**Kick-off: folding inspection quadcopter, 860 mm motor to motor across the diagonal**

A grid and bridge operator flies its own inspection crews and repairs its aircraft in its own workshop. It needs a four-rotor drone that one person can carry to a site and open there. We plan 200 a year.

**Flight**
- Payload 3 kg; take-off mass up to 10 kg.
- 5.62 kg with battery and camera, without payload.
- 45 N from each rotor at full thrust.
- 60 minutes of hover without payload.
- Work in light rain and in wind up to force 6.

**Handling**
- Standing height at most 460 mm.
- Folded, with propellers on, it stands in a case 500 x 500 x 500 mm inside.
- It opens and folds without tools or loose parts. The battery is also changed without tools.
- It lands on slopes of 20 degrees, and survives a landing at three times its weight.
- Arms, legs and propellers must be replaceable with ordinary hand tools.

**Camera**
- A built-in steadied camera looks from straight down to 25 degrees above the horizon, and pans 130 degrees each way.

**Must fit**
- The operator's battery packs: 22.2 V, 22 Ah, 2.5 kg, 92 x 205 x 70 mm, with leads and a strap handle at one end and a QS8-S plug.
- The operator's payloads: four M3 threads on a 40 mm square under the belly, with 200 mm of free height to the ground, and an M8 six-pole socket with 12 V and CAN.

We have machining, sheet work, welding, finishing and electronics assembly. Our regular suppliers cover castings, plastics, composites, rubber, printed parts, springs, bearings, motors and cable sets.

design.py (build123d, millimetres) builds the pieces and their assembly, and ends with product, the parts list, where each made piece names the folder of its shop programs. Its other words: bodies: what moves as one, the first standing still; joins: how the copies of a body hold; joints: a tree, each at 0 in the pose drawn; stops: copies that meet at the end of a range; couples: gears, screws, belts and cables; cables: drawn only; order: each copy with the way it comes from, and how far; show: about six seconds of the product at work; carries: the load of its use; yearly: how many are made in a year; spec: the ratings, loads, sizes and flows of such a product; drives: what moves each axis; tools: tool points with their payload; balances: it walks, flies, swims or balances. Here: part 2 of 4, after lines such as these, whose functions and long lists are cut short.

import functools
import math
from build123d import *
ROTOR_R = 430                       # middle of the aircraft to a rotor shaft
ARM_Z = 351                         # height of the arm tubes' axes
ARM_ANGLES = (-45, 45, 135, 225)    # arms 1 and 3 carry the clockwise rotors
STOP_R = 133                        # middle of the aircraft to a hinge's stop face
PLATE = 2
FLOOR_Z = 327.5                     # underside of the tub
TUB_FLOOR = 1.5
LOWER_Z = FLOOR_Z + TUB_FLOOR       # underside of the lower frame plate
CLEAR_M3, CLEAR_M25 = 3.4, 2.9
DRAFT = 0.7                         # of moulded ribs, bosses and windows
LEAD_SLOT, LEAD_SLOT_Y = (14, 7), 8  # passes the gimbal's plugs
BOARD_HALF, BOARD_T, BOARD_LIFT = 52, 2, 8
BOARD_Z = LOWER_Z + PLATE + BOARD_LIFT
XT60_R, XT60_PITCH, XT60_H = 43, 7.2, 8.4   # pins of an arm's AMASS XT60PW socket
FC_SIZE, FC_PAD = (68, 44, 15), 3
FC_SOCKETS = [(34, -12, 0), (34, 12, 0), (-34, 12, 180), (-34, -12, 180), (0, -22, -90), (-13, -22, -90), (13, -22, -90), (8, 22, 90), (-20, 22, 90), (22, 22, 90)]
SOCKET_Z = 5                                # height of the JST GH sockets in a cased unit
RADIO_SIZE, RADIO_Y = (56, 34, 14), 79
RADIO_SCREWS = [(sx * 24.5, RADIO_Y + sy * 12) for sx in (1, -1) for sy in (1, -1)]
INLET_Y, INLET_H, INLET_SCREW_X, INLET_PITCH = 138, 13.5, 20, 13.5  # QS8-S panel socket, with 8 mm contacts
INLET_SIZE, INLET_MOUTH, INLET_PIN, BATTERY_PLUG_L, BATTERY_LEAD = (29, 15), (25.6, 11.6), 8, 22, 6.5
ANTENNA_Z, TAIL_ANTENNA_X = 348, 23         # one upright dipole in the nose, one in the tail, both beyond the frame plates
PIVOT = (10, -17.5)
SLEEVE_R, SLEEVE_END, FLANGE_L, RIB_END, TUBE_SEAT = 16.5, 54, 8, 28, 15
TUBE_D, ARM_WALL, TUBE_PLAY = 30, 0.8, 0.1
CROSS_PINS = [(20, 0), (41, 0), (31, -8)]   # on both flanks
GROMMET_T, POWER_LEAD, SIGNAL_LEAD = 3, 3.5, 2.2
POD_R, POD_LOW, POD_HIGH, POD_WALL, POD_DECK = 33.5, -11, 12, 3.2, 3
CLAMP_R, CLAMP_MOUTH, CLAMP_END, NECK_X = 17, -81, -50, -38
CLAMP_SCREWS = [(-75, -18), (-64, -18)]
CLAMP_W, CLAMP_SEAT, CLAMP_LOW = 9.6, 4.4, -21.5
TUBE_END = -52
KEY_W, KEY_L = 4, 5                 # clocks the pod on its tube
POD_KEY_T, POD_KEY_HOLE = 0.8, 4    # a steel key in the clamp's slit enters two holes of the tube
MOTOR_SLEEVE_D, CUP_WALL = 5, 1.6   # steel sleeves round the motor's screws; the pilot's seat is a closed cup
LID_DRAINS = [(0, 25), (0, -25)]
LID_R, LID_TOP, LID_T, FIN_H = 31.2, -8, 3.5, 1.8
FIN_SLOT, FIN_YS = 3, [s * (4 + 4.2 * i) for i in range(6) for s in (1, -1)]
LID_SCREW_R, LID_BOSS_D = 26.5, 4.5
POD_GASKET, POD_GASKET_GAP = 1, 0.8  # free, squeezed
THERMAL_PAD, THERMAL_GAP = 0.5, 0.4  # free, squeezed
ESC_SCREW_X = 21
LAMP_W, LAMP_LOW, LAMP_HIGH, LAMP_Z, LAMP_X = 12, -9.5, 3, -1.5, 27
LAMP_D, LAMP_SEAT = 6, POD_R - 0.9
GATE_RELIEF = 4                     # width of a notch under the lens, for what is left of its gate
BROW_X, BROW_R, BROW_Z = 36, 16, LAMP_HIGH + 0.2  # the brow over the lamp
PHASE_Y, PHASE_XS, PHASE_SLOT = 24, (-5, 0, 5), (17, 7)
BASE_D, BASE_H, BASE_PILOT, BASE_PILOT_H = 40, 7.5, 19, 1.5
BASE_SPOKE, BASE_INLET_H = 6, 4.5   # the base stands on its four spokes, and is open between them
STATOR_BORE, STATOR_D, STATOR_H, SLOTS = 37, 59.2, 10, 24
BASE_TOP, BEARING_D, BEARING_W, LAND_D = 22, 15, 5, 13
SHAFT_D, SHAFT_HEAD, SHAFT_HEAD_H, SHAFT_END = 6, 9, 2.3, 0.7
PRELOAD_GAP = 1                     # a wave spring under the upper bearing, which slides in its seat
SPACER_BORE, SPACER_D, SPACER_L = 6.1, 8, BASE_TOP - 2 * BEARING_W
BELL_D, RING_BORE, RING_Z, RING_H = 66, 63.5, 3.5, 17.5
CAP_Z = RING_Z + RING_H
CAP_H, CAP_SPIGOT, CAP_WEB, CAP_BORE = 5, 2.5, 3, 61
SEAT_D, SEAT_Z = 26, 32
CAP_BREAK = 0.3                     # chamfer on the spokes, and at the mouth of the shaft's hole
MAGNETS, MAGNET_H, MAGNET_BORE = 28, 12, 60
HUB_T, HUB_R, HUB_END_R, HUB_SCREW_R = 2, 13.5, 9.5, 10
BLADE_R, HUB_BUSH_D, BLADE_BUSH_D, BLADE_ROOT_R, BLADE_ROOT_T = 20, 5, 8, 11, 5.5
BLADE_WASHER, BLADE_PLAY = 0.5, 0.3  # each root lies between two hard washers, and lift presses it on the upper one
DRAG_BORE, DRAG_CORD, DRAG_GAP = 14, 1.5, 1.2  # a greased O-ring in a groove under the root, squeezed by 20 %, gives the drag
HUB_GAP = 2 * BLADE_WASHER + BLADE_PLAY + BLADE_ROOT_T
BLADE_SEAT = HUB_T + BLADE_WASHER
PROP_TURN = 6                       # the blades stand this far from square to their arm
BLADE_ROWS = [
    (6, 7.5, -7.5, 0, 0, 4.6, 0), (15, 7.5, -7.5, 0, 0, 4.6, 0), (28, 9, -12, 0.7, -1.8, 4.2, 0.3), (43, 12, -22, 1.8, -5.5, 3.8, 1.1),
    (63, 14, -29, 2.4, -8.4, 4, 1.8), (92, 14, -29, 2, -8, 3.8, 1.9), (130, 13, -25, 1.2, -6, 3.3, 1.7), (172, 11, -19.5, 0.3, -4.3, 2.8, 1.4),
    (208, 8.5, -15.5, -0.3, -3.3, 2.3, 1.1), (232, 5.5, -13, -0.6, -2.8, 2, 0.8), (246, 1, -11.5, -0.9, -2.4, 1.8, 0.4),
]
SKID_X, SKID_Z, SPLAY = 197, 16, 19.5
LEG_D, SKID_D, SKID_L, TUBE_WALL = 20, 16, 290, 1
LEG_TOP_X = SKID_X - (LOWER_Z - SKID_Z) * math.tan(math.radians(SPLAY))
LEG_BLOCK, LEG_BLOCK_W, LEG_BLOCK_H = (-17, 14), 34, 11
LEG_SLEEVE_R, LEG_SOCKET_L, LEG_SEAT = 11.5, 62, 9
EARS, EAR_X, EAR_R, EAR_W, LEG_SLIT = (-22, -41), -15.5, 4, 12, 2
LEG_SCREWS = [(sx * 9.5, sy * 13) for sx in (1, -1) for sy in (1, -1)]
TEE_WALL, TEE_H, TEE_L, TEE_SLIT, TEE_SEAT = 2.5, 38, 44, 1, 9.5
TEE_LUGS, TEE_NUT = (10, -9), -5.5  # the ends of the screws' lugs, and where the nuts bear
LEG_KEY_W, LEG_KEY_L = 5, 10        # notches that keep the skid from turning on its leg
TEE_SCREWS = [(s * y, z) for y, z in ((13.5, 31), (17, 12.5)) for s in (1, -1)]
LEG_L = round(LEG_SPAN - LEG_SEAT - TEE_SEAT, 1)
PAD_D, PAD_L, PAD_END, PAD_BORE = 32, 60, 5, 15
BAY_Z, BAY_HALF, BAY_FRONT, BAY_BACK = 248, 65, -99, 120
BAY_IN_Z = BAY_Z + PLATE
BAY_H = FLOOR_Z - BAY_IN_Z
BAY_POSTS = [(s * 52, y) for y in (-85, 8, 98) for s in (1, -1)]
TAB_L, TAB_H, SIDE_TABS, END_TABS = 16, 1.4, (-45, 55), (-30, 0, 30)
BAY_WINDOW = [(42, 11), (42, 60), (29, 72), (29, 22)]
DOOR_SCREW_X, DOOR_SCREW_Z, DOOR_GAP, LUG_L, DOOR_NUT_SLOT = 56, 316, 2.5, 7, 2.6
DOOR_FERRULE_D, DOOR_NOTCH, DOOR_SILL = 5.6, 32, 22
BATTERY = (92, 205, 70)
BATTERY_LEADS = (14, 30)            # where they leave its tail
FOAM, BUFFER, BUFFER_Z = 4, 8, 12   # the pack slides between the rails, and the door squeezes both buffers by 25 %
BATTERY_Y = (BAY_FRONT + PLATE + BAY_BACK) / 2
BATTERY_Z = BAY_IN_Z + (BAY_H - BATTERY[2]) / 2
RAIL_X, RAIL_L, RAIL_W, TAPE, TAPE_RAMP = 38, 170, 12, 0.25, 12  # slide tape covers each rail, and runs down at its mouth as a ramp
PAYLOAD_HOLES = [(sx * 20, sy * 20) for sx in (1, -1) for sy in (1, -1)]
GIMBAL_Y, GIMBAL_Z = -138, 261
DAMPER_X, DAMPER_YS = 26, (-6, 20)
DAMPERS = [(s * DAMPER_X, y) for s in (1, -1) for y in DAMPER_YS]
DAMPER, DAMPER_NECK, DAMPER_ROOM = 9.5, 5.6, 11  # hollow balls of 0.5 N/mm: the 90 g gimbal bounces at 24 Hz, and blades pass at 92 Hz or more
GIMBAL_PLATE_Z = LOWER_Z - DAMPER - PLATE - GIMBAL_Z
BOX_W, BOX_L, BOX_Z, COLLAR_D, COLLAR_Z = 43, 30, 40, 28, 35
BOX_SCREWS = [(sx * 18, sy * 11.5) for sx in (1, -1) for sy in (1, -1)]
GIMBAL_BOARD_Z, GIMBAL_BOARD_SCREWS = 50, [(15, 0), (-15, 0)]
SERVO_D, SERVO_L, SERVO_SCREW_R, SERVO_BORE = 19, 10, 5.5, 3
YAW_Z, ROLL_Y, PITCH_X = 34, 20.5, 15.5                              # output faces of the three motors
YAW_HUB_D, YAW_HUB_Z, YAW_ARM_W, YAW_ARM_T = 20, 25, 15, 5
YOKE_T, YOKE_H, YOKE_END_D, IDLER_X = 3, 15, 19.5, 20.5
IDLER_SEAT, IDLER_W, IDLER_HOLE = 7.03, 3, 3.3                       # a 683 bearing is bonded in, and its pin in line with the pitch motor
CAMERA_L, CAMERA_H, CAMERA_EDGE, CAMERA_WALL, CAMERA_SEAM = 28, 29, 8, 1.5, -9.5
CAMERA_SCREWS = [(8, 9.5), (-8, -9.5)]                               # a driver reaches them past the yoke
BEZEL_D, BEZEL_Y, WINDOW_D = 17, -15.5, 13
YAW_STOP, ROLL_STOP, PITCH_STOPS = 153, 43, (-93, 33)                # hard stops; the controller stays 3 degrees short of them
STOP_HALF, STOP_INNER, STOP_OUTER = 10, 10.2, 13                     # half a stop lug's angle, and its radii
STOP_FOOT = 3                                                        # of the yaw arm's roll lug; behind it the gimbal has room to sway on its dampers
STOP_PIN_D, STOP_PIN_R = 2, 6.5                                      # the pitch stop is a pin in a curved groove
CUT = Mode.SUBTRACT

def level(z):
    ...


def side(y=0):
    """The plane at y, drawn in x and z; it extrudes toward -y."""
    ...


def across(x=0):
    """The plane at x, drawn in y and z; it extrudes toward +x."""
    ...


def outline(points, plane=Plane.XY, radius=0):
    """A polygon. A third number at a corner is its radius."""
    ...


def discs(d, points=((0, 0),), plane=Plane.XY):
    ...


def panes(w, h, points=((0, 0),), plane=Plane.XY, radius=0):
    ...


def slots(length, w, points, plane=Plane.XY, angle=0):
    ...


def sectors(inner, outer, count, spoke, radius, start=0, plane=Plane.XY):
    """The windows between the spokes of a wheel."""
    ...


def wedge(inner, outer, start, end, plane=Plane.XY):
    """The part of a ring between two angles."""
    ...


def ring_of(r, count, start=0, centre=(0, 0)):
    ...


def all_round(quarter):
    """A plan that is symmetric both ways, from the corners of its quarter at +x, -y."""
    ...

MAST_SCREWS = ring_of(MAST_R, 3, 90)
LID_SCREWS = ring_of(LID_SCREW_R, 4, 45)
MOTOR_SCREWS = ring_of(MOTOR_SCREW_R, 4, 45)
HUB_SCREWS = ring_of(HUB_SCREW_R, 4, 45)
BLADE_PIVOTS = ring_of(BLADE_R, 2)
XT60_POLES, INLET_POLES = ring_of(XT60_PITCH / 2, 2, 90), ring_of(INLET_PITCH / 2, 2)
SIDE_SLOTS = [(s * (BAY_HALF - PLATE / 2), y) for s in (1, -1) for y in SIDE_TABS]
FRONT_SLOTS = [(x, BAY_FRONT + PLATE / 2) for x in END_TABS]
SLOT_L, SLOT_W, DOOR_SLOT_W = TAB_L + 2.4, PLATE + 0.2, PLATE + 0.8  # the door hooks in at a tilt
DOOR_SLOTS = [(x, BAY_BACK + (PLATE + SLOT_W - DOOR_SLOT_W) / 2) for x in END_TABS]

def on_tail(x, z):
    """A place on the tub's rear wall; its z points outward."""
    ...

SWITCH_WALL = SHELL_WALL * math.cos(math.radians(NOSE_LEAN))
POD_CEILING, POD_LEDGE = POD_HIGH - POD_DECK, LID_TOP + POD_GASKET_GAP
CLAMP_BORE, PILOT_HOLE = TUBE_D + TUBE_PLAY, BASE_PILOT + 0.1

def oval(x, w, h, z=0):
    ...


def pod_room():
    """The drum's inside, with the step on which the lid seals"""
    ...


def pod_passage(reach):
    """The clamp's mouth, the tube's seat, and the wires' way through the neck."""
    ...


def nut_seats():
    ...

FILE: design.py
def make_motor_pod():
    """The drum that houses the speed controller, with the split clamp for the tube. Parted at z = 0."""
    with BuildPart() as pod:
        revolve(outline([(0, POD_LOW), (POD_R - 0.15, POD_LOW, 1), (POD_R, 0), (POD_R - 0.15, POD_HIGH, 3.5), (0, POD_HIGH)], side()))
        with BuildPart():
            brow = extrude(discs(2 * BROW_R, [(BROW_X - BROW_R, 0)], level(BROW_Z)), POD_HIGH - BROW_Z - 0.2, taper=1)
            fillet(brow.edges().group_by(Axis.Z)[-1], 4)
        extrude(discs(2 * CLAMP_R, plane=across(CLAMP_MOUTH - 4)), CLAMP_END - CLAMP_MOUTH + 4)
        loft([discs(2 * CLAMP_R, plane=across(CLAMP_END)), oval(NECK_X, 29, 20.6), oval(-27, 31, 19.6)], ruled=True)
        with BuildPart():
            extrude(outline([(CLAMP_MOUTH + 1, -14), (CLAMP_MOUTH + 1.2, CLAMP_LOW, 1), (-56, CLAMP_LOW, 3), (-46, -14)], side()), CLAMP_W, both=True)
            extrude(outline([(s * (CLAMP_W / 2 - d), z) for s, d, z in ((1, 0, -14), (1, 0.15, CLAMP_LOW), (-1, 0.15, CLAMP_LOW), (-1, 0, -14))], across()), -100, mode=Mode.INTERSECT)
        add(pod_passage(100), mode=CUT)
        # the room inside with its bosses, the tube's key, the slit and the screws' seats
        add(pod_room(), mode=CUT)
        with BuildSketch(level(POD_LEDGE)):
            with PolarLocations(LID_SCREW_R, 4, 45):
                Circle(LID_BOSS_D / 2)
                Rectangle(4, 1.4, align=(Align.MIN, Align.CENTER))
        extrude(amount=POD_CEILING - POD_LEDGE + 0.5, taper=-DRAFT)
        extrude(discs(LID_BOSS_D, LID_SCREWS, level(LID_TOP)), POD_GASKET_GAP)  # the lid stops on these
        extrude(discs(1.7, LID_SCREWS, level(LID_TOP)), 7, mode=CUT)
        extrude(panes(KEY_W - 0.3, 2, [(0, 0)], Plane((TUBE_END, -TUBE_D / 2 + 0.3, 0), (0, 0, 1), (-1, 0, 0))), KEY_L - 2)
        extrude(panes(28, 1.5, [(CLAMP_MOUTH + 11, 0)], level(-13)), -10, taper=-DRAFT, mode=CUT)
        extrude(discs(CLEAR_M25, CLAMP_SCREWS, side()), CLAMP_W, both=True, mode=CUT)
        extrude(discs(4.9, CLAMP_SCREWS, side(CLAMP_SEAT)), -10, mode=CUT)
        extrude(nut_seats(), 10, mode=CUT)
        # motor seat with the closed cup for its pilot, phase leads, lamp
        extrude(discs(PILOT_HOLE + 2 * CUP_WALL, plane=level(POD_CEILING)), -CUP_WALL, taper=5)
        extrude(discs(PILOT_HOLE, plane=level(POD_CEILING)), POD_DECK, mode=CUT)
        extrude(discs(MOTOR_SLEEVE_D + 0.1, MOTOR_SCREWS, level(POD_CEILING)), POD_DECK, mode=CUT)
        extrude(slots(*PHASE_SLOT, [(0, PHASE_Y)], level(POD_CEILING)), POD_DECK, mode=CUT)
        extrude(panes(LAMP_W + 0.4, BROW_Z - LAMP_LOW + 0.2, [(0, (BROW_Z + LAMP_LOW - 0.2) / 2)], across(LAMP_SEAT), 1), 2, mode=CUT)
        extrude(panes(GATE_RELIEF, LAMP_LOW - POD_LOW, [(0, (LAMP_LOW + POD_LOW) / 2)], across(LAMP_SEAT)), 2, mode=CUT)
        extrude(discs(LAMP_D + 0.2, [(0, LAMP_Z)], across(LAMP_X)), 8, mode=CUT)
    return pod.part


def make_pod_key():
    """Hangs on both clamp screws, in the slit; its teeth keep the pod on its tube even if the clamp relaxes. Drawn flat, y up"""
    (first, axis), (last, _) = CLAMP_SCREWS
    top = -TUBE_D / 2 - 0.2
    with BuildPart() as key:
        extrude(outline([(first - 4, axis - 3), (last + 4, axis - 3), (last + 4, top), (first - 4, top)], radius=0.8), POD_KEY_T)
        extrude(panes(POD_KEY_HOLE - 0.3, 5.4, [(x, top) for x, _ in CLAMP_SCREWS], radius=0.8), POD_KEY_T)
        extrude(discs(2.7, CLAMP_SCREWS), POD_KEY_T, mode=CUT)
    return key.part


def make_lamp_lens():
    """Smoked window of the navigation light; placed as the pod."""
    with BuildPart() as lens:
        extrude(panes(LAMP_W, LAMP_HIGH - LAMP_LOW, [(0, (LAMP_HIGH + LAMP_LOW) / 2)], across(LAMP_SEAT), 1), 3)
        extrude(discs(2 * POD_R + 1.8), 12, both=True, mode=Mode.INTERSECT)
        extrude(discs(LAMP_D, [(0, LAMP_Z)], across(LAMP_SEAT)), LAMP_X - LAMP_SEAT, taper=DRAFT)
        extrude(discs(3.2, [(0, LAMP_Z)], across(LAMP_X)), 4.6, taper=DRAFT, mode=CUT)
    return lens.part


def make_pod_lid():
    """The speed controller's heat sink; z = 0 at its inner face."""
    with BuildPart() as lid:
        extrude(discs(2 * LID_R), -LID_T)
        extrude(panes(3 * LID_R, FIN_SLOT, [(0, y) for y in FIN_YS], level(-LID_T)), FIN_H, mode=CUT)
        extrude(discs(6, LID_SCREWS, level(-LID_T)), FIN_H, mode=CUT)
        extrude(discs(2.4, LID_SCREWS), -LID_T, mode=CUT)
        extrude(discs(2, ring_of(ESC_SCREW_X, 2)), -LID_T, mode=CUT)
        extrude(discs(1.6, LID_DRAINS), -LID_T, mode=CUT)  # drain and breathe
    return lid.part


def make_pod_gasket():
    with BuildPart() as gasket:
        extrude(discs(2 * LID_R), POD_GASKET)
        extrude(discs(2 * LID_SCREW_R + LID_BOSS_D + 0.3), POD_GASKET, mode=CUT)
    return gasket.part


def make_phase_grommet():  # bonded in the pod's deck
    with BuildPart() as grommet:
        extrude(slots(PHASE_SLOT[0] - 0.1, PHASE_SLOT[1] - 0.1, [(0, 0)]), GROMMET_T)
        extrude(discs(POWER_LEAD, [(x, 0) for x in PHASE_XS]), GROMMET_T, mode=CUT)
    return grommet.part


def make_thermal_pad():
    with BuildPart() as pad:
        extrude(panes(32, 24, radius=1), THERMAL_PAD)
    return pad.part


# ================================================================ motor
STATOR_TOP = BASE_H + STATOR_H
BEARING_SEAT, SLIDING_SEAT = BEARING_D / 2 - 0.008, BEARING_D / 2 + 0.008  # N7 below, G7 above
SPRING_Z = BASE_TOP - BEARING_W - PRELOAD_GAP
BASE_SECTION = [(BEARING_D / 2 + 0.3, -BASE_PILOT_H), (BASE_PILOT / 2 - 0.3, -BASE_PILOT_H), (BASE_PILOT / 2, 0.3 - BASE_PILOT_H), (BASE_PILOT / 2, 0), (BASE_D / 2, 0), (BASE_D / 2, BASE_H),
                (STATOR_BORE / 2 - 0.02, BASE_H), (STATOR_BORE / 2 - 0.02, STATOR_TOP - 0.5), (STATOR_BORE / 2 - 0.5, STATOR_TOP), (BASE_PILOT / 2, STATOR_TOP), (BASE_PILOT / 2, BASE_TOP),
                (BEARING_D / 2 + 0.3, BASE_TOP), (SLIDING_SEAT, BASE_TOP - 0.3), (SLIDING_SEAT, SPRING_Z), (LAND_D / 2, SPRING_Z),
                (LAND_D / 2, BEARING_W), (BEARING_SEAT, BEARING_W), (BEARING_SEAT, 0.3 - BASE_PILOT_H)]
CAP_UNDER = CAP_Z + CAP_H - CAP_WEB
CAP_SECTION = [(SHAFT_D / 2, CAP_UNDER), (CAP_BORE / 2, CAP_UNDER), (CAP_BORE / 2, CAP_Z - CAP_SPIGOT), (RING_BORE / 2 - 0.3, CAP_Z - CAP_SPIGOT), (RING_BORE / 2 - 0.02, CAP_Z - CAP_SPIGOT + 0.5),
               (RING_BORE / 2 - 0.02, CAP_Z), (BELL_D / 2, CAP_Z), (BELL_D / 2, CAP_Z + CAP_H - 0.8), (BELL_D / 2 - 0.8, CAP_Z + CAP_H), (SEAT_D / 2, CAP_Z + CAP_H),
               (SEAT_D / 2, SEAT_Z - 0.4), (SEAT_D / 2 - 0.4, SEAT_Z), (SHAFT_D / 2, SEAT_Z)]
SHAFT_SEAT, JOURNAL = SHAFT_D / 2 + 0.015, SHAFT_D / 2 - 0.004  # ground: 0.03 tight in the cap, g5 in the bearings
SHAFT_SECTION = [(0, SEAT_Z + SHAFT_HEAD_H), (SHAFT_HEAD / 2 - 0.4, SEAT_Z + SHAFT_HEAD_H), (SHAFT_HEAD / 2, SEAT_Z + SHAFT_HEAD_H - 0.4), (SHAFT_HEAD / 2, SEAT_Z), (SHAFT_SEAT, SEAT_Z),
                 (SHAFT_SEAT, CAP_UNDER + 0.5), (JOURNAL, CAP_UNDER), (JOURNAL, SHAFT_END + 0.4), (SHAFT_D / 2 - 0.4, SHAFT_END), (1.5, SHAFT_END), (1.5, SHAFT_END + 8),
                 (1.25, SHAFT_END + 8), (1.25, SHAFT_END + 10.3), (0, SHAFT_END + 11)]


def base_windows(outer=STATOR_BORE / 2 - 1.8):
    return sectors(BASE_PILOT / 2 + 0.5, outer, 4, BASE_SPOKE, 2.6, 45)


def base_inlets():
    return base_windows(BASE_D / 2 + 5)


def cap_windows(plane=Plane.XY):
    return sectors(SEAT_D / 2 + 2, CAP_BORE / 2 - 1.5, 6, 4, 3.2, 30, plane)


def make_motor_base():
    """Carries the stator outside and two 696 bearings inside; cooling air enters between its feet and rises through its windows, and rain leaves the same way."""
    with BuildPart() as base:
        revolve(outline(BASE_SECTION, side()))
        extrude(base_windows(), STATOR_TOP, mode=CUT)
        extrude(base_inlets(), BASE_INLET_H, mode=CUT)
        extrude(discs(3, MOTOR_SCREWS), 7, mode=CUT)
        extrude(discs(2.5, MOTOR_SCREWS), 9, mode=CUT)
    return base.part


def make_bell_cap():
    """The spoked top of the bell, with the propeller's seat. The finished bell is balanced to G6.3 with putty inside this rim."""
    with BuildPart() as cap:
        revolve(outline(CAP_SECTION, side()))
        extrude(cap_windows(level(CAP_UNDER)), CAP_WEB, mode=CUT)
        spokes, seat = (group[0] for group in cap.faces().filter_by(Plane.XY).group_by(Axis.Z)[-2:])
        rims = [wire for wire in spokes.inner_wires() if len(wire.edges()) > 1] + seat.inner_wires()
        chamfer([edge for wire in rims for edge in wire.edges()], CAP_BREAK)
        extrude(discs(3, HUB_SCREWS, level(CAP_UNDER)), SEAT_Z - CAP_UNDER, mode=CUT)
    return cap.part


def make_flux_ring():
    with BuildPart() as ring:
        extrude(discs(BELL_D), RING_H)
        extrude(discs(RING_BORE), RING_H, mode=CUT)
    return ring.part


def make_motor_shaft():
    """Its head takes the thrust from the cap and centres the propeller."""
    with BuildPart() as shaft:
        revolve(outline(SHAFT_SECTION, side()))
    return shaft.part


def make_bearing_spacer():
    """The shaft's end screw clamps both inner rings through it, and not through the balls."""
    return make_ring(SPACER_BORE, SPACER_D, SPACER_L)


def make_stator():
    """Bought wound: a stack of laminations with a coil on each tooth."""
    yoke, shoe = STATOR_BORE / 2 + 2.5, STATOR_D / 2 - 1
    with BuildPart() as stator:
        extrude(discs(2 * yoke), STATOR_H)
        extrude(sectors(shoe, STATOR_D / 2, SLOTS, 1.6, 0, 180 / SLOTS), STATOR_H)
        with Locations((0, 0, STATOR_H / 2)):
            with PolarLocations((yoke + shoe) / 2, SLOTS):
                Box(shoe - yoke + 0.6, 2.4, STATOR_H - 0.2)
                Box(shoe - yoke - 1, 4.8, STATOR_H + 4.4)
        extrude(discs(STATOR_BORE), STATOR_H, mode=CUT)
    return stator.part


def make_magnets():
    """Bought as a set: arc magnets on a thin spacing comb."""
    with BuildPart() as magnets:
        extrude(sectors(MAGNET_BORE / 2, RING_BORE / 2 - 0.04, MAGNETS, 1.3, 0), MAGNET_H)
        extrude(sectors(MAGNET_BORE / 2 + 0.8, RING_BORE / 2 - 0.3, MAGNETS, 4, 0, 180 / MAGNETS, level(MAGNET_H - 1)), 1)
    return magnets.part


# ================================================================ propeller
def hub_outline():
    flank = math.asin((HUB_R - HUB_END_R) / BLADE_R)
    s, c = math.sin(flank), math.cos(flank)
    with BuildSketch() as sketch:
        Circle(HUB_R)
        with Locations(*BLADE_PIVOTS):
            Circle(HUB_END_R)
        Polygon(*all_round([(HUB_R * s, -HUB_R * c), (BLADE_R + HUB_END_R * s, -HUB_END_R * c)]), align=None)
    return sketch.sketch


def make_hub_plate():
    with BuildPart() as plate:
        extrude(hub_outline(), HUB_T)
        extrude(discs(SHAFT_HEAD + 0.1), HUB_T, mode=CUT)
        extrude(discs(3.1, HUB_SCREWS + BLADE_PIVOTS), HUB_T, mode=CUT)
    return plate.part


def make_hub_bush():
    return make_ring(3.1, HUB_BUSH_D, HUB_GAP)


def make_blade_bush():
    return make_ring(3.1, BLADE_BUSH_D, HUB_GAP)


def mean_line(row, share):
    """A point on a blade section's camber line; share runs from 0 at the leading edge to 1."""
    x, lead, trail, lead_z, trail_z, _, camber = row
    arch = camber * 4 * share * (1 - share)
    return Vector(x, lead + (trail - lead) * share, lead_z + (trail_z - lead_z) * share + arch)


def airfoil(row):
    turns = [math.radians(270 + 22.5 * i) for i in range(16)]
    points = [mean_line(row, (1 - math.cos(t)) / 2) + Vector(0, 0, row[5] * 0.47 * math.sin(t) * (1 + 0.2 * math.cos(t))) for t in turns]
    return Face(Wire([Edge.make_spline(points, periodic=True, parameters=list(range(17)))]))


@functools.cache
def make_blade_ccw():
    """Origin on its pivot; the leading edge is at +y. Blades are paired to 0.02 g."""
    with BuildPart() as blade:
        loft([airfoil(row) for row in BLADE_ROWS])
        extrude(discs(2 * BLADE_ROOT_R), BLADE_ROOT_T / 2, both=True)
        extrude(discs(BLADE_BUSH_D + 0.2), BLADE_ROOT_T, both=True, mode=CUT)
        with BuildSketch(level(-BLADE_ROOT_T / 2)):
            Circle(DRAG_BORE / 2 + DRAG_CORD + 0.2)
            Circle(DRAG_BORE / 2 - 0.2, mode=CUT)
        extrude(amount=DRAG_GAP - BLADE_PLAY, mode=CUT)
    return blade.part


def make_blade_cw():
    with BuildPart() as blade:
        add(make_blade_ccw())
        mirror(about=Plane.XZ, mode=Mode.REPLACE)
    return blade.part


# ================================================================ landing gear
LEG_TOP = Plane((0, 0, 0), (math.cos(math.radians(SPLAY)), 0, -math.sin(math.radians(SPLAY))), (math.sin(math.radians(SPLAY)), 0, math.cos(math.radians(SPLAY))))
EAR_ROOT, SLIT_END = -12, -15


def leg_section(z):
    with BuildSketch(level(z)) as sketch:
        Circle(LEG_SLEEVE_R)
        Rectangle(EAR_R - EAR_X, EAR_W, align=(Align.MAX, Align.CENTER))
        fillet(sketch.vertices().filter_by(lambda v: -11 < v.X < -8), 6.5)
    return sketch.sketch


def ear_profile():
    """The socket from the side: all that stays of the rib are the two ears."""
    points = [(20, 10), (-25, 10), (-25, -LEG_BLOCK_H), (EAR_ROOT, -LEG_BLOCK_H, 3.2)]
    for z in EARS:
        points += [(EAR_ROOT, z + EAR_R, 3.2), (EAR_X - EAR_R, z + EAR_R, EAR_R - 0.1), (EAR_X - EAR_R, z - EAR_R, EAR_R - 0.1), (EAR_ROOT, z - EAR_R, 3.2)]
    return outline(points + [(EAR_ROOT, -LEG_SOCKET_L), (20, -LEG_SOCKET_L)], side())


def make_leg_socket():
    """z runs up the leg from where its axis meets the frame plate; x points outward."""
    with BuildPart() as socket:
        extrude(panes(LEG_BLOCK[1] - LEG_BLOCK[0], LEG_BLOCK_W, [(sum(LEG_BLOCK) / 2, 0)], level(-LEG_BLOCK_H), 5), 20)
        extrude(leg_section(-LEG_BLOCK_H), LEG_BLOCK_H - LEG_SOCKET_L)
        split(bisect_by=LEG_TOP, keep=Keep.BOTTOM)
        extrude(ear_profile(), LEG_BLOCK_W, both=True, mode=Mode.INTERSECT)
        bore = (LEG_D + TUBE_PLAY) / 2
        revolve(outline([(0, 10), (8, 10), (8, -LEG_SEAT), (bore, -LEG_SEAT), (bore, 0.5 - LEG_SOCKET_L), (bore + 0.5, -LEG_SOCKET_L), (0, -LEG_SOCKET_L)], side()), mode=CUT)
        extrude(slots(100, LEG_SLIT, [(0, SLIT_END - 50)], across(-9), 90), -15, mode=CUT)
        ears = [(EAR_X, z) for z in EARS]
        extrude(discs(3, ears, side()), EAR_W, both=True, mode=CUT)
        extrude(discs(CLEAR_M3, ears, side()), EAR_W, mode=CUT)
        extrude(discs(6, ears, side(0.5 - EAR_W / 2)), 10, mode=CUT)
        extrude(discs(3, LEG_SCREWS, LEG_TOP), -7.5, mode=CUT)
        extrude(discs(2.5, LEG_SCREWS, LEG_TOP), -9.5, mode=CUT)
    return socket.part


def make_tube(d, length):
    with BuildPart() as tube:
        extrude(discs(d), length)
        extrude(discs(d - 2 * TUBE_WALL), length, mode=CUT)
    return tube.part


def make_leg_tube():
    with BuildPart() as tube:
        add(make_tube(LEG_D, LEG_L))
        extrude(slots(2 * LEG_KEY_L, LEG_KEY_W, [(0, 0)], across(), 90), LEG_D, both=True, mode=CUT)
    return tube.part


def make_skid_tube():
    return make_tube(SKID_D, SKID_L)


def make_tee():
    """Slit from the top down to the skid, so that four screws clamp the leg (along z) and the skid (along y)."""
    head, foot = TEE_LUGS
    with BuildPart() as tee:
        extrude(discs(LEG_D + 2 * TEE_WALL, plane=level(4)), TEE_H - 4)
        loft([discs(SKID_D + 2, plane=level(-4)), discs(LEG_D + 2 * TEE_WALL, plane=level(4))])
        extrude(discs(SKID_D + 2 * TEE_WALL, plane=side()), TEE_L / 2, both=True)
        extrude(outline([(-TEE_L / 2 + 1, 0), (TEE_L / 2 - 1, 0), (TEE_L / 2 - 1, 14), (17, 33), (-17, 33), (-TEE_L / 2 + 1, 14)], across()), 3, both=True)
        extrude(discs(8.8, TEE_SCREWS, across(foot)), head - foot)
        extrude(panes(TEE_SLIT, 2 * TEE_L), TEE_H, mode=CUT)
        extrude(discs(LEG_D + TUBE_PLAY, plane=level(TEE_SEAT)), TEE_H, mode=CUT)
        extrude(discs(SKID_D + TUBE_PLAY, plane=side()), TEE_L, both=True, mode=CUT)
        extrude(discs(CLEAR_M3, TEE_SCREWS, across()), TEE_L, both=True, mode=CUT)
        extrude(discs(6, TEE_SCREWS, across(head)), 3, mode=CUT)
        with BuildSketch(across(TEE_NUT)):
            with Locations(*TEE_SCREWS):
                RegularPolygon(2.9, 6, major_radius=False)
        extrude(amount=-8, mode=CUT)
        extrude(panes(2.5, LEG_KEY_W - 0.5, ring_of(LEG_D / 2 - 0.5, 2), level(TEE_SEAT)), LEG_KEY_L - LEG_KEY_W / 2)  # keys for the leg's notches
    return tee.part


def make_skid_pad():
    """z = 0 at the skid tube's end; it is stretched on along -z."""
    r, mouth = PAD_D / 2, PAD_END - PAD_L
    with BuildPart() as pad:
        revolve(outline([(0, PAD_END), (r, PAD_END, 4), (r, -16, 0.8), (r - 1.5, -17), (r - 1.5, -19), (r - 0.5, -20, 0.8), (r - 1.5, -36, 10), (11.2, mouth, 1),
                         (SKID_D / 2 + 0.6, mouth), (PAD_BORE / 2, mouth + 2), (PAD_BORE / 2, 0), (0, 0)], side()))
    return pad.part


# ================================================================ battery bay
def tabs(places, edge, way):
    """Tabs on a wall's edge, for the slots of the floor or the tub."""
    return panes(TAB_L, TAB_H, [(x, edge + way * TAB_H / 2) for x in places])


def tab_reliefs(places, edges):
    """The router's bite beside each tab"""
    return discs(2.4, [(x + s * (TAB_L / 2 + 1.2), y) for x in places for s in (1, -1) for y in edges])


FLOOR_VENTS = [(x, y) for x in (-24, -8, 8, 24) for y in (-59, 68)]


def make_bay_floor():
    front, back = BAY_FRONT - 2, BAY_BACK + PLATE + 4
    with BuildPart() as floor:
        extrude(panes(2 * BAY_HALF + 4, back - front, [(0, (front + back) / 2)], radius=2), PLATE)
        extrude(slots(SLOT_L, SLOT_W, SIDE_SLOTS, angle=90), PLATE, mode=CUT)
        extrude(slots(SLOT_L, SLOT_W, FRONT_SLOTS), PLATE, mode=CUT)
        extrude(slots(SLOT_L + 0.6, DOOR_SLOT_W, DOOR_SLOTS), PLATE, mode=CUT)
        extrude(slots(64, 12, FLOOR_VENTS, angle=90), PLATE, mode=CUT)
        extrude(discs(CLEAR_M3, BAY_POSTS + PAYLOAD_HOLES), PLATE, mode=CUT)  # the four inner holes take the payload's posts
    return floor.part


def make_bay_side():
    """Drawn flat: x along the aircraft, y up."""
    front = BAY_FRONT + PLATE
    with BuildPart() as wall:
        extrude(outline([(front, 0), (BAY_BACK, 0), (BAY_BACK, BAY_H), (front, BAY_H)]), PLATE)
        extrude(tabs(SIDE_TABS, 0, -1), PLATE)
        extrude(tabs(SIDE_TABS, BAY_H, 1), PLATE)
        extrude(tab_reliefs(SIDE_TABS, (0, BAY_H)), PLATE, mode=CUT)
        extrude(panes(58, BAY_H - 24, [(BATTERY_Y + 68 * i, BAY_H / 2) for i in (-1, 0, 1)], radius=10), PLATE, mode=CUT)
    return wall.part


def make_bay_front():
    with BuildPart() as wall:
        extrude(panes(2 * BAY_HALF, BAY_H, [(0, BAY_H / 2)]), PLATE)
        extrude(tabs(END_TABS, 0, -1), PLATE)
        extrude(tabs(END_TABS, BAY_H, 1), PLATE)
        extrude(tab_reliefs(END_TABS, (0, BAY_H)), PLATE, mode=CUT)
        for s in (1, -1):
            extrude(outline([(s * x, y) for x, y in BAY_WINDOW], radius=1.2), PLATE, mode=CUT)
    return wall.part


def make_bay_door():
    """Hooks into the floor's slots, is swung shut against the pack, and keeps its two screws; the battery's leads and handle pass through its notch."""
    top = BAY_H - DOOR_GAP
    with BuildPart() as door:
        half = [(BAY_HALF, 0), (BAY_HALF, top, 3), (DOOR_NOTCH, top, 3), (DOOR_NOTCH, DOOR_SILL, 8)]
        extrude(outline(half + [(-x, *rest) for x, *rest in reversed(half)]), PLATE)
        extrude(tabs(END_TABS, 0, -1), PLATE)
        extrude(tab_reliefs(END_TABS, (0,)), PLATE, mode=CUT)
        extrude(discs(DOOR_FERRULE_D, [(s * DOOR_SCREW_X, DOOR_SCREW_Z - BAY_IN_Z) for s in (1, -1)]), PLATE, mode=CUT)
    return door.part


def make_foam(length, thickness):
    with BuildPart() as strip:
        extrude(panes(length, RAIL_W, radius=1), thickness)
    return strip.part


def make_battery_rail():
    return make_foam(RAIL_L, FOAM)


def make_slide_tape():
    """Placed as its rail, and drawn as the pack presses it."""
    high, end = BATTERY_Z - BAY_IN_Z - TAPE, RAIL_L / 2
    under = [(-end, high), (end, high), (end + TAPE_RAMP, 0), (end + TAPE_RAMP + 6, 0)]
    with BuildPart() as tape:
        extrude(outline(under + [(x, z + TAPE) for x, z in reversed(under)], side()), RAIL_W / 2, both=True)
    return tape.part


def make_battery_buffer():
    return make_foam(50, BUFFER)


# ================================================================ gimbal
def make_gimbal_plate():
    with BuildPart() as plate:
        half, back = DAMPER_X + 5, DAMPER_YS[1] + 5
        extrude(outline([(-half, -BOX_L / 2), (half, -BOX_L / 2), (half, back), (-half, back)], radius=3), PLATE)
        extrude(discs(DAMPER_NECK, DAMPERS), PLATE, mode=CUT)
        extrude(discs(2.4, BOX_SCREWS), PLATE, mode=CUT)
        extrude(slots(*LEAD_SLOT, [(0, LEAD_SLOT_Y)]), PLATE, mode=CUT)
    return plate.part


def make_gimbal_base():
    """The box for the gimbal's controller, with the collar round the yaw motor."""
    seat, wall = YAW_Z + SERVO_L, 1.5
    with BuildPart() as base:
        extrude(panes(BOX_W, BOX_L, plane=level(BOX_Z), radius=3), GIMBAL_PLATE_Z - BOX_Z)
        fillet(base.edges().group_by(Axis.Z)[0], 1.5)
        revolve(outline([(0, COLLAR_Z), (COLLAR_D / 2 - 1, COLLAR_Z), (COLLAR_D / 2, COLLAR_Z + 1.5), (COLLAR_D / 2, BOX_Z + 1), (0, BOX_Z + 1)], side()))
        # its inside
        extrude(panes(BOX_W - 2 * wall, BOX_L - 2 * wall, plane=level(BOX_Z + wall), radius=1.5), 20, mode=CUT)
        extrude(discs(SERVO_D + 4.5, plane=level(BOX_Z + 1)), seat + 1.6 - BOX_Z - 1)
        extrude(discs(5.5, BOX_SCREWS, level(BOX_Z + 1)), GIMBAL_PLATE_Z - BOX_Z - 1)
        extrude(discs(5, GIMBAL_BOARD_SCREWS, level(BOX_Z + 1)), GIMBAL_BOARD_Z - BOX_Z - 1)
        extrude(discs(SERVO_D + 1.2, plane=level(COLLAR_Z)), seat - COLLAR_Z, mode=CUT)
        extrude(wedge(SERVO_D / 2, STOP_OUTER - 1, 90 - YAW_STOP - STOP_HALF, 90 + YAW_STOP + STOP_HALF, level(COLLAR_Z)), 3.5, mode=CUT)  # the yaw arm's lug stops at its ends
        extrude(discs(7.2, plane=level(seat)), 2, mode=CUT)
        extrude(discs(1.8, ring_of(SERVO_SCREW_R, 3, 30), level(seat)), 2, mode=CUT)
        extrude(discs(1.7, BOX_SCREWS, level(GIMBAL_PLATE_Z)), -6, mode=CUT)
        extrude(discs(1.3, GIMBAL_BOARD_SCREWS, level(GIMBAL_BOARD_Z)), -6, mode=CUT)
    return base.part


def make_yaw_arm():
    """From under the yaw motor, back and down to the roll motor."""
    front, top = ROLL_Y + SERVO_L, YAW_HUB_Z + 5
    back = front + YAW_ARM_T
    screws = ring_of(SERVO_SCREW_R, 3, 30)
    with BuildPart() as arm:
        extrude(outline([(0, YAW_HUB_Z), (front, YAW_HUB_Z, 8), (front, 0), (back, 0), (back, top, 12), (0, top)], across()), YAW_ARM_W / 2, both=True)
        extrude(discs(YAW_HUB_D, plane=level(YAW_HUB_Z)), YAW_Z - YAW_HUB_Z)
        extrude(discs(YOKE_END_D, plane=side(back)), YAW_ARM_T)
        # the lugs that stop yaw and roll, screw seats, and the groove for the cables
        extrude(wedge(YAW_HUB_D / 2 - 1, STOP_OUTER - 1.3, 90 - STOP_HALF, 90 + STOP_HALF, level(top)), YAW_Z - 0.3 - top)
        extrude(wedge(YAW_HUB_D / 2 - 0.1, STOP_OUTER - 1.3, 90 - STOP_HALF, 90 + STOP_HALF, level(top)), COLLAR_Z + 3 - top)
        extrude(wedge(YOKE_END_D / 2 - 1, STOP_OUTER, -90 - STOP_HALF, -90 + STOP_HALF, side(front + STOP_FOOT)), STOP_FOOT)
        extrude(wedge(STOP_INNER, STOP_OUTER, -90 - STOP_HALF, -90 + STOP_HALF, side(front)), SERVO_L / 2 + 1.5)
        extrude(discs(YAW_HUB_D - 4, plane=level(YAW_HUB_Z)), YAW_Z - YAW_HUB_Z - 1.6, mode=CUT)
        extrude(discs(4, plane=level(YAW_Z)), -2, mode=CUT)
        extrude(discs(1.8, screws, level(YAW_Z)), -2, mode=CUT)
        extrude(discs(1.8, screws, side(back)), YAW_ARM_T, mode=CUT)
        extrude(discs(3.6, screws, side(back)), YAW_ARM_T - 1.6, mode=CUT)
        extrude(outline([(0, YAW_HUB_Z + 2.2), (front + 2, YAW_HUB_Z + 2.2, 10), (front + 2, -1.5), (front - 5, -1.5), (0, 15)], across()), 1.5, both=True, mode=CUT)
    return arm.part

def make_roll_yoke():
    """Holds the pitch motor at +x and the idler pin at -x."""
    inner, outer, front = PITCH_X + SERVO_L, PITCH_X + SERVO_L + YOKE_T, ROLL_Y - YOKE_T
    rear, ends = ring_of(SERVO_SCREW_R, 3, 60), ring_of(SERVO_SCREW_R, 3, 60)
    with BuildPart() as yoke:
        extrude(outline([(-outer, 0), (-outer, ROLL_Y, 10), (outer, ROLL_Y, 10), (outer, 0), (inner, 0), (inner, front, 7), (-inner, front, 7), (-inner, 0)]), YOKE_H / 2, both=True)
        extrude(discs(YOKE_END_D, plane=side(ROLL_Y)), YOKE_T)
        extrude(discs(YOKE_END_D, plane=across(inner)), YOKE_T)
        extrude(discs(YOKE_END_D, plane=across(-outer)), outer - IDLER_X - 0.5)
        # the lugs that stop roll, screw seats, the holes for idler and stop pin, and the groove for the cables
        for lug in (-90 - ROLL_STOP - 2 * STOP_HALF, -90 + ROLL_STOP + 2 * STOP_HALF):
            extrude(wedge(STOP_INNER, STOP_OUTER, lug - STOP_HALF, lug + STOP_HALF, side(front)), -YOKE_T - SERVO_L / 2 - 1.5)
        extrude(discs(STOP_PIN_D + 0.2, [(STOP_PIN_R, 0)], across(-outer)), outer - IDLER_X - 0.5, mode=CUT)
        extrude(discs(1.8, rear, side(ROLL_Y)), YOKE_T, mode=CUT)
        extrude(discs(3.6, rear, side(ROLL_Y - 1.6)), YOKE_T, mode=CUT)
        extrude(discs(4, plane=side(ROLL_Y)), YOKE_T, mode=CUT)
        extrude(discs(1.8, ends, across(inner)), YOKE_T, mode=CUT)
        extrude(discs(3.6, ends, across(inner + 1.6)), YOKE_T, mode=CUT)
        extrude(discs(IDLER_HOLE, plane=across(-outer)), 9, mode=CUT)
        extrude(outline([(0, front + 1.5), (inner + 1.5, front + 1.5, 8.5), (inner + 1.5, -1.5), (0, -1.5)]), 1.5, both=True, mode=CUT)
    return yoke.part


@functools.cache
def camera_body():
    """The camera's whole shell, before it is parted at the seam."""
    wall = CAMERA_WALL
    with BuildPart() as room:
        Box(2 * PITCH_X - 2 * wall, CAMERA_L - 2 * wall, CAMERA_H - 2 * wall)
        fillet(room.edges(), CAMERA_EDGE - wall)
        extrude(discs(SERVO_D - 3.6, plane=across(0)), PITCH_X - 1.6)
        extrude(discs(5.4, CAMERA_SCREWS, across()), PITCH_X, both=True, mode=CUT)
    with BuildPart() as shell:
        Box(2 * PITCH_X - 0.2, CAMERA_L, CAMERA_H)
        fillet(shell.edges(), CAMERA_EDGE)
        extrude(discs(SERVO_D, plane=across(-IDLER_X)), IDLER_X + PITCH_X)
        extrude(discs(BEZEL_D, plane=side(-5)), -5 - BEZEL_Y)
        add(room.part, mode=CUT)
    return shell.part


def make_camera_shell():
    with BuildPart() as shell:
        add(camera_body())
        split(bisect_by=across(CAMERA_SEAM))
        extrude(discs(WINDOW_D + 0.2, plane=side(BEZEL_Y)), -1.2, mode=CUT)
        extrude(discs(WINDOW_D - 2, plane=side(BEZEL_Y)), -5, mode=CUT)
        # rails for the sensor board, and the screw holes
        extrude(panes(5, 5, [(3.6, 11), (3.6, -11)], across(CAMERA_SEAM + 0.5)), 17)
        extrude(panes(1.4, 20.3, [(3.6, 0)], across(CAMERA_SEAM)), 18.6, mode=CUT)
        extrude(discs(1.3, CAMERA_SCREWS, across(CAMERA_SEAM)), 6, mode=CUT)
        extrude(discs(1.8, ring_of(SERVO_SCREW_R, 3, 60), across(PITCH_X)), -3, mode=CUT)
        extrude(discs(4, plane=across(PITCH_X)), -3, mode=CUT)
    return shell.part


def make_camera_cap():
    """Closes the shell, and has the seat of the 683 idler bearing and the groove of the pitch stop."""
    play = math.degrees(0.25 / STOP_PIN_R)
    with BuildPart() as cap:
        add(camera_body())
        split(bisect_by=across(CAMERA_SEAM), keep=Keep.BOTTOM)
        extrude(discs(IDLER_SEAT, plane=across(-IDLER_X)), IDLER_W, mode=CUT)
        extrude(discs(5.6, plane=across(-IDLER_X)), 8, mode=CUT)
        with BuildSketch(across(-IDLER_X)):
            with BuildLine(mode=Mode.PRIVATE):
                track = CenterArc((0, 0), STOP_PIN_R, PITCH_STOPS[0] + play, PITCH_STOPS[1] - PITCH_STOPS[0] - 2 * play)
            SlotArc(track, STOP_PIN_D + 0.5)
        extrude(amount=IDLER_W + 0.5, mode=CUT)
        extrude(discs(1.9, CAMERA_SCREWS, across(CAMERA_SEAM)), -8, mode=CUT)
        extrude(discs(3.6, CAMERA_SCREWS, across(CAMERA_SEAM - 1.5)), -8, mode=CUT)
    return cap.part


# ================================================================ standard parts
HEADS = {"ISO4762": {2: (3.8, 2), 2.5: (4.5, 2.5), 3: (5.5, 3)}, "ISO7380": {3: (5.7, 1.65)}, "ISO7045": {1.6: (3.2, 1.3)}, "TAPPING": {1.7: (3.2, 1.4), 2.2: (4.2, 1.8), 2.9: (5.5, 2.4)}}


@functools.cache
def make_screw(kind, d, length):
    """Origin under the head; the shank points to -z."""
    head, high = HEADS[kind][d]
    crown = [(head / 2, high, 0.25)] if kind == "ISO4762" else [(head / 2, high * 0.2), (head * 0.42, high * 0.65), (head * 0.25, high)]
    tip = [(0.2, -length), (d / 2, 0.8 * d - length)] if kind == "TAPPING" else [(0.38 * d, -length), (d / 2, 0.12 * d - length)]
    with BuildPart() as screw:
        revolve(outline([(0, -length), *tip, (d / 2, 0), (head / 2, 0), *crown, (0, high)], side()))
        with BuildSketch(level(high)):
            RegularPolygon(d * (0.42 if kind == "ISO4762" else 0.33), 6, major_radius=False)
        extrude(amount=-0.55 * high, mode=CUT)
    return screw.part


def make_nut(d, flats, high, collar=0):
    with BuildPart() as nut:
        with BuildSketch():
            RegularPolygon(flats / 2, 6, major_radius=False)
        extrude(amount=high)
        if collar:
            extrude(discs(flats - 0.3, plane=level(high)), collar)
        extrude(discs(d), high + collar, mode=CUT)
    return nut.part


def make_ring(bore, d, high):
    """A washer, shim, spacer or bearing ring, standing on z = 0."""
    with BuildPart() as ring:
        extrude(discs(d), high)
        extrude(discs(bore), high, mode=CUT)
    return ring.part


def make_o_ring(bore, cord):
    with BuildPart() as ring:
        Torus((bore + cord) / 2, cord / 2)
    return ring.part


def make_disc_spring(bore, d, thickness, high):
    """As fitted; it stands on its inner edge."""
    with BuildPart() as spring:
        revolve(outline([(bore / 2, 0), (d / 2, high - thickness), (d / 2, high), (bore / 2, thickness)], side()))
    return spring.part


def make_e_clip(groove, d, thickness):
    with BuildPart() as clip:
        add(make_ring(groove, d, thickness))
        extrude(outline([(0, 0.425 * groove), (0, -0.425 * groove), (-0.55 * d, -groove / 2), (-0.55 * d, groove / 2)]), thickness, mode=CUT)
    return clip.part


def make_dowel(d, length):
    with BuildPart() as pin:
        extrude(discs(d), length)
        chamfer(pin.edges().filter_by(GeomType.CIRCLE), 0.3)
    return pin.part


PANEL_SCREW_L, PANEL_FERRULE_H = PLATE + 5.5, 7


def make_panel_screw():
    """The moving half of a captive panel screw; z = 0 on the door. Undone, a spring draws it back into its ferrule."""
    top = PANEL_FERRULE_H + 3
    with BuildPart() as screw:
        revolve(outline([(0, -PANEL_SCREW_L), (1.5, -PANEL_SCREW_L), (1.5, PANEL_FERRULE_H), (4.7, PANEL_FERRULE_H), (4.7, 1), (5.5, 1), (5.5, top, 0.6), (0, top)], side()))
    return screw.part


def make_panel_ferrule():
    with BuildPart() as ferrule:
        revolve(outline([(1.7, -PLATE), (DOOR_FERRULE_D / 2, -PLATE), (DOOR_FERRULE_D / 2, 0), (4.5, 0), (4.5, PANEL_FERRULE_H), (1.7, PANEL_FERRULE_H)], side()))
    return ferrule.part


def make_damper():
    """A hollow silicone ball; z = 0 on the gimbal plate. The collar at each end is pulled through its plate."""
    neck, middle = DAMPER_NECK / 2, DAMPER / 2
    outside = [(3.4, -PLATE - 1), (3.8, -PLATE), (neck, -PLATE), (neck, 0), (3.8, 0), (3.8, 0.8)]
    inside = [(3.2, 1), (1.8, 0.6), (1.8, -PLATE - 1)]
    half = [*inside, *outside]
    with BuildPart() as damper:
        revolve(outline([(4.6, middle, 6), *half, (5.2, middle, 6), *[(r, DAMPER - z) for r, z in reversed(half)]], side()))
    return damper.part


def make_led():
    with BuildPart() as led:
        revolve(outline([(0, 0), (1.9, 0), (1.9, 1), (1.5, 1), (1.5, 5.16, 1.45), (0, 5.16)], side()))
        extrude(panes(0.5, 0.5, [(1.25, 0), (-1.25, 0)]), -4)
    return led.part


def make_arming_switch():
    """z = 0 at the outside of the panel, M7 x 0.75 bush."""
    with BuildPart() as switch:
        extrude(discs(7, plane=level(-SWITCH_WALL)), SWITCH_WALL + 3)
        extrude(discs(4), 6)
        extrude(discs(9.5, plane=level(-SWITCH_WALL)), -10)
        extrude(panes(1.5, 0.6, [(2.25, 0), (-2.25, 0)], level(-SWITCH_WALL - 10)), -5)
    return switch.part


# ================================================================ bought units
PHASE_SOCKETS, PHASE_SOCKET_Y, PHASE_SOCKET_Z = (0.5, 5.5, 10.5), -6, 10.2


def make_speed_controller():
    """z = 0 on the lid. Heat spreader with two feet, six switches, board, processor, two capacitors, and the socket for the motor's three bullet plugs."""
    with BuildPart() as esc:
        extrude(panes(36, 26, plane=level(THERMAL_GAP), radius=2), 2 - THERMAL_GAP)
        extrude(panes(6.5, 7, ring_of(ESC_SCREW_X - 0.5, 2), radius=1), 2)
        extrude(panes(6, 5, [(x, y) for x in (-9, 0, 9) for y in (-5, 5)], level(2)), 1)
        extrude(panes(36, 26, plane=level(3), radius=2), 1.6)
        extrude(panes(6, 6, [(8, 9.5)], level(4.6)), 1)
        extrude(panes(16, 7, [(PHASE_SOCKETS[1], PHASE_SOCKET_Y - 3.5)], level(4.6), 1), PHASE_SOCKET_Z + 2.3 - 4.6)
        extrude(discs(7, [(9.5, 8), (-9.5, 8)], across(-17)), 13)
        extrude(discs(2.2, ring_of(ESC_SCREW_X, 2)), 2, mode=CUT)
    return esc.part


def make_xt60_socket():
    """AMASS XT60PW-F; origin between its pins on the board, mouth to +x."""
    with BuildPart() as socket:
        extrude(outline([(-1.9, 5.2), (-1.9, -5.2), (2.2, -7.75), (7.7, -7.75), (7.7, 7.75), (2.2, 7.75)]), XT60_H)
        extrude(panes(13.6, 6.4, [(0, XT60_H / 2)], across(7.7), 1.5), 7.7)
        extrude(discs(3.5, [(y, XT60_H / 2) for _, y in XT60_POLES], across(-1.25)), 17, mode=CUT)
        extrude(discs(2.5, XT60_POLES), XT60_H / 2, mode=CUT)
    return socket.part


def make_xt60_plug():
    """AMASS XT60H-M, placed as its socket."""
    with BuildPart() as plug:
        extrude(panes(15.5, XT60_H - 0.2, [(0, XT60_H / 2)], across(7.7), 1.5), 18)
        extrude(panes(13.56, 6.36, [(0, XT60_H / 2)], across(7.7), 1.5), 7.7, mode=CUT)
        extrude(discs(3.5, [(y, XT60_H / 2) for _, y in XT60_POLES], across(7.7)), 18, mode=CUT)
    return plug.part


def make_xt60_socket_contact():
    with BuildPart() as contact:
        extrude(discs(3.5, [(0, XT60_H / 2)], across(-1.25)), 16)
        extrude(discs(2.5, plane=level(-BOARD_T - 1)), BOARD_T + 1 + XT60_H / 2)
        extrude(discs(2.5, [(0, XT60_H / 2)], across(8)), 7, mode=CUT)
    return contact.part


def make_xt60_plug_contact():
    with BuildPart() as contact:
        extrude(discs(2.5, [(0, XT60_H / 2)], across(8.5)), 7)
        extrude(discs(3.5, [(0, XT60_H / 2)], across(15.4)), 10.3)
    return contact.part


def make_inlet_contact():
    with BuildPart() as contact:
        extrude(discs(INLET_PIN, plane=level(-1)), INLET_H - TUB_FLOOR + 1)
    return contact.part


def make_battery_plug_contact():
    with BuildPart() as contact:
        extrude(discs(INLET_PIN + 1.6, plane=level(-BATTERY_PLUG_L)), BATTERY_PLUG_L + 10.5)
        extrude(discs(INLET_PIN), 11, mode=CUT)
    return contact.part


def make_inlet():
    """QS8-S; z = 0 on the tub's floor, and the mouth is below."""
    with BuildPart() as socket:
        extrude(panes(*INLET_SIZE, plane=level(-TUB_FLOOR), radius=1), INLET_H)
        extrude(slots(2 * INLET_SCREW_X + 9, INLET_SIZE[1] + 1, [(0, 0)]), 3)
        extrude(panes(*INLET_MOUTH, plane=level(-TUB_FLOOR), radius=1), 11, mode=CUT)
        extrude(discs(3.2, ring_of(INLET_SCREW_X, 2)), 3, mode=CUT)
        extrude(discs(INLET_PIN, INLET_POLES), INLET_H, mode=CUT)
    return socket.part


def make_battery_plug():
    with BuildPart() as plug:
        extrude(panes(INLET_MOUTH[0] + 0.04, INLET_MOUTH[1] + 0.04, radius=1), 11)
        extrude(panes(INLET_SIZE[0] - 1, INLET_SIZE[1] - 1, radius=2), -BATTERY_PLUG_L)
        extrude(discs(INLET_PIN + 1.6, INLET_POLES), BATTERY_PLUG_L, both=True, mode=CUT)
    return plug.part


PAYLOAD_BUSH = 7


def make_payload_socket():
    """z = 0 under the lower plate, M8 x 0.5 bush; the mouth is below."""
    with BuildPart() as socket:
        revolve(outline([(0, PAYLOAD_BUSH), (4, PAYLOAD_BUSH), (4, 0), (5.5, 0), (5.5, -2), (4.8, -2), (4.8, -8), (4, -8), (4, -3), (0, -3)], side()))
    return socket.part


def make_signal_plug():
    """JST GH; x = 0 at the socket's mouth."""
    with BuildPart() as plug:
        extrude(panes(8.04, 3.2, plane=across(-4)), 6.5)
    return plug.part


def make_flight_controller():
    with BuildPart() as unit:
        extrude(panes(*FC_SIZE[:2], radius=4), FC_SIZE[2])
        chamfer(unit.edges().group_by(Axis.Z)[-1], 2)
        for x, y, angle in FC_SOCKETS:
            with Locations(Pos(x, y, SOCKET_Z) * Rot(0, 0, angle)):
                Box(8, 8, 3.2, mode=CUT)
    return unit.part


def make_controller_pad():
    with BuildPart() as pad:
        extrude(panes(14, 12, radius=1), FC_PAD)
    return pad.part


RADIO_SOCKETS = (8, -8, 18)         # controller, video, power


def make_radio():
    w, deep, high = RADIO_SIZE
    with BuildPart() as unit:
        extrude(panes(w, deep, radius=3), high)
        extrude(panes(3, deep, [(5 * i, 0) for i in range(-4, 5)], level(high)), -4, mode=CUT)
        extrude(discs(3, [(x, y - RADIO_Y) for x, y in RADIO_SCREWS]), 7, mode=CUT)
        extrude(panes(8, 3.2, [(x, SOCKET_Z) for x in RADIO_SOCKETS], side(-deep / 2)), -4, mode=CUT)
        extrude(discs(4, [(-8, SOCKET_Z)], across()), w / 2 + 4, both=True)
    return unit.part


def make_antenna():
    with BuildPart() as antenna:
        extrude(panes(34, 12, radius=1), 0.8)
    return antenna.part


def make_satellite_receiver():
    """Ground plane, ceramic patch on top; receiver can, compass and socket below."""
    with BuildPart() as unit:
        extrude(discs(60), 1.6)
        extrude(panes(30, 30, plane=level(1.6), radius=3), 7)
        extrude(panes(22, 12, [(0, -13)]), -3)
        extrude(panes(4, 4, [(14, 8)]), -1)
        extrude(panes(10, 5), -5)
        extrude(discs(3.2, MAST_SCREWS), 1.6, mode=CUT)
    return unit.part


def make_battery():
    """A cased pack, with a strap handle over its leads."""
    w, long, high = BATTERY
    tail, (x, z) = long / 2, BATTERY_LEADS
    with BuildPart() as pack:
        extrude(panes(w, high, [(0, high / 2)], side(), 3), tail, both=True)
        chamfer(pack.faces().sort_by(Axis.Y)[0].edges(), 2)
        extrude(panes(2 * x + 10, 9, [(0, z)], side(tail), 2), 1, mode=CUT)
        extrude(outline([(-28, tail), (28, tail), (24, tail + 15, 8), (-24, tail + 15, 8)], level(z + 10)), 15)
        extrude(outline([(-26.5, tail), (26.5, tail), (22.9, tail + 13.5, 6.5), (-22.9, tail + 13.5, 6.5)], level(z + 10)), 15, mode=CUT)
    return pack.part


def make_gimbal_stator():
    """The fixed half of a gimbal motor; z = 0 at its back, and the output face is at z = SERVO_L."""
    with BuildPart() as stator:
        extrude(discs(SERVO_D), 3)
        extrude(discs(15), 6.7)
        extrude(discs(5.05), SERVO_L, mode=CUT)
        extrude(discs(1.6, ring_of(SERVO_SCREW_R, 3)), 3, mode=CUT)
    return stator.part


def make_gimbal_rotor():
    with BuildPart() as rotor:
        revolve(outline([(SERVO_BORE / 2, 0.3), (2.5, 0.3), (2.5, 6.75), (7.8, 6.75), (7.8, 3.3), (SERVO_D / 2, 3.3), (SERVO_D / 2, SERVO_L, 0.4), (SERVO_BORE / 2, SERVO_L)], side()))
        extrude(discs(1.6, ring_of(SERVO_SCREW_R, 3), level(SERVO_L)), -3, mode=CUT)
    return rotor.part


def make_gimbal_board():
    with BuildPart() as board:
        extrude(outline(all_round([(14, -12.5), (14, -7), (19, -7)])), 1.2)
        extrude(panes(7, 7, [(-5, -4)], level(1.2)), 1)
        extrude(panes(3, 3, [(6, y) for y in (-8, -3, 2)], level(1.2)), 1)
        extrude(panes(8, 4, [(0, 8)], level(1.2)), 3.5)
        extrude(discs(1.9, GIMBAL_BOARD_SCREWS), 1.2, mode=CUT)
    return board.part


def make_camera_module():
    """Sensor board with the inertial sensor, lens holder and lens; placed as the shell."""
    with BuildPart() as module:
        extrude(panes(18, 20, plane=side(4.2)), 1.2)
        extrude(panes(14, 14, plane=side(3)), 5)
        extrude(discs(12, plane=side(-2)), 10)
        extrude(discs(8, plane=side(-12)), -0.8, mode=CUT)
        extrude(panes(6, 6, plane=side(5.2)), 1)
    return module.part


def make_camera_window():
    with BuildPart() as window:
        extrude(discs(WINDOW_D), 1)
    return window.part


# ================================================================ places
UP, DOWN = Rot(0, 0, 0), Rot(180, 0, 0)
TO_X, FROM_X, TO_Y, FROM_Y = Rot(0, 90, 0), Rot(0, -90, 0), Rot(-90, 0, 0), Rot(90, 0, 0)  # where a piece's +z points
ARMS = [Rot(0, 0, a) * Pos(0, 0, ARM_Z) for a in ARM_ANGLES]
HINGES = [arm * Pos(STOP_R, 0, 0) for arm in ARMS]
PIVOTS = [hinge * Pos(PIVOT[0], 0, PIVOT[1]) * head for hinge, head in zip(HINGES, (TO_Y, FROM_Y) * 2)]  # each pin goes in from the flank of the aircraft
PODS = [arm * Pos(ROTOR_R, 0, 0) for arm in ARMS]
MOTORS = [pod * Pos(0, 0, POD_HIGH) for pod in PODS]
ROTORS = [motor * Rot(0, 0, 90 + way * PROP_TURN) for motor, way in zip(MOTORS, (1, -1, 1, -1))]
HUBS = [rotor * Pos(0, 0, SEAT_Z) for rotor in ROTORS]
BLADES = [[hub * Rot(0, 0, a) * Pos(BLADE_R, 0, BLADE_SEAT + BLADE_PLAY + BLADE_ROOT_T / 2) for a in (0, 180)] for hub in HUBS]
SIDES = [Rot(0, 0, a) for a in (0, 180)]
LEG_TOPS = [s * Pos(LEG_TOP_X, 0, LOWER_Z) * Rot(0, -SPLAY, 0) for s in SIDES]
TEES = [s * Pos(SKID_X, 0, SKID_Z) * Rot(0, -SPLAY, 0) for s in SIDES]
OUTLETS = [Rot(0, 0, a) * Pos(XT60_R, 0, BOARD_Z + BOARD_T) for a in ARM_ANGLES]
GIMBAL = Pos(0, GIMBAL_Y, GIMBAL_Z)
SERVOS = [GIMBAL * Location(Plane(at, x_dir=first, z_dir=way)) for at, first, way in (
    ((0, 0, YAW_Z + SERVO_L), (0, -1, 0), (0, 0, -1)), ((0, ROLL_Y + SERVO_L, 0), (0, 0, -1), (0, -1, 0)), ((PITCH_X + SERVO_L, 0, 0), (0, -1, 0), (-1, 0, 0)))]
SERVO_TURNS = (0, -90, 0)           # each rotor's holes are turned to clear the cable's groove
ANTENNAS = [end * on_tail(x, ANTENNA_Z) * Pos(0, 0, -SWITCH_WALL) * DOWN * Rot(0, 0, 90) for end, x in zip(SIDES, (TAIL_ANTENNA_X, 0))]
RAILS = [Pos(s * RAIL_X, BATTERY_Y, z) * Rot(0, 0, 90) * way for z, way in ((BAY_IN_Z, UP), (FLOOR_Z, DOWN)) for s in (1, -1)]
PIN_ENDS = [(x, round(math.sqrt(SLEEVE_R ** 2 - z ** 2) - 0.4, 1), z) for x, z in CROSS_PINS]  # just under the sleeve's skin


def at(points, z, way=UP, on=(Location(),)):
    """Places at points of a level, on each of several frames."""
    return [frame * Pos(x, y, z) * way for frame in on for x, y in points]


def through(points, y, way, on):
    """Places at points given in x and z, on each of several frames."""
    return [frame * Pos(x, y, z) * way for frame in on for x, z in points]


if __name__ == "__main__":
    MIDDLE = [(0, 0)]
    m3x5, m3x8, m3x10, m3x12, m3x16 = (make_screw("ISO7380", 3, length) for length in (5, 8, 10, 12, 16))
    tapping, small_tapping, m16x4 = make_screw("TAPPING", 2.2, 6.5), make_screw("TAPPING", 1.7, 6), make_screw("ISO7045", 1.6, 4)
    lock_nut, signal_plug = make_nut(3, 5.5, 2.4, 1.6), make_signal_plug()
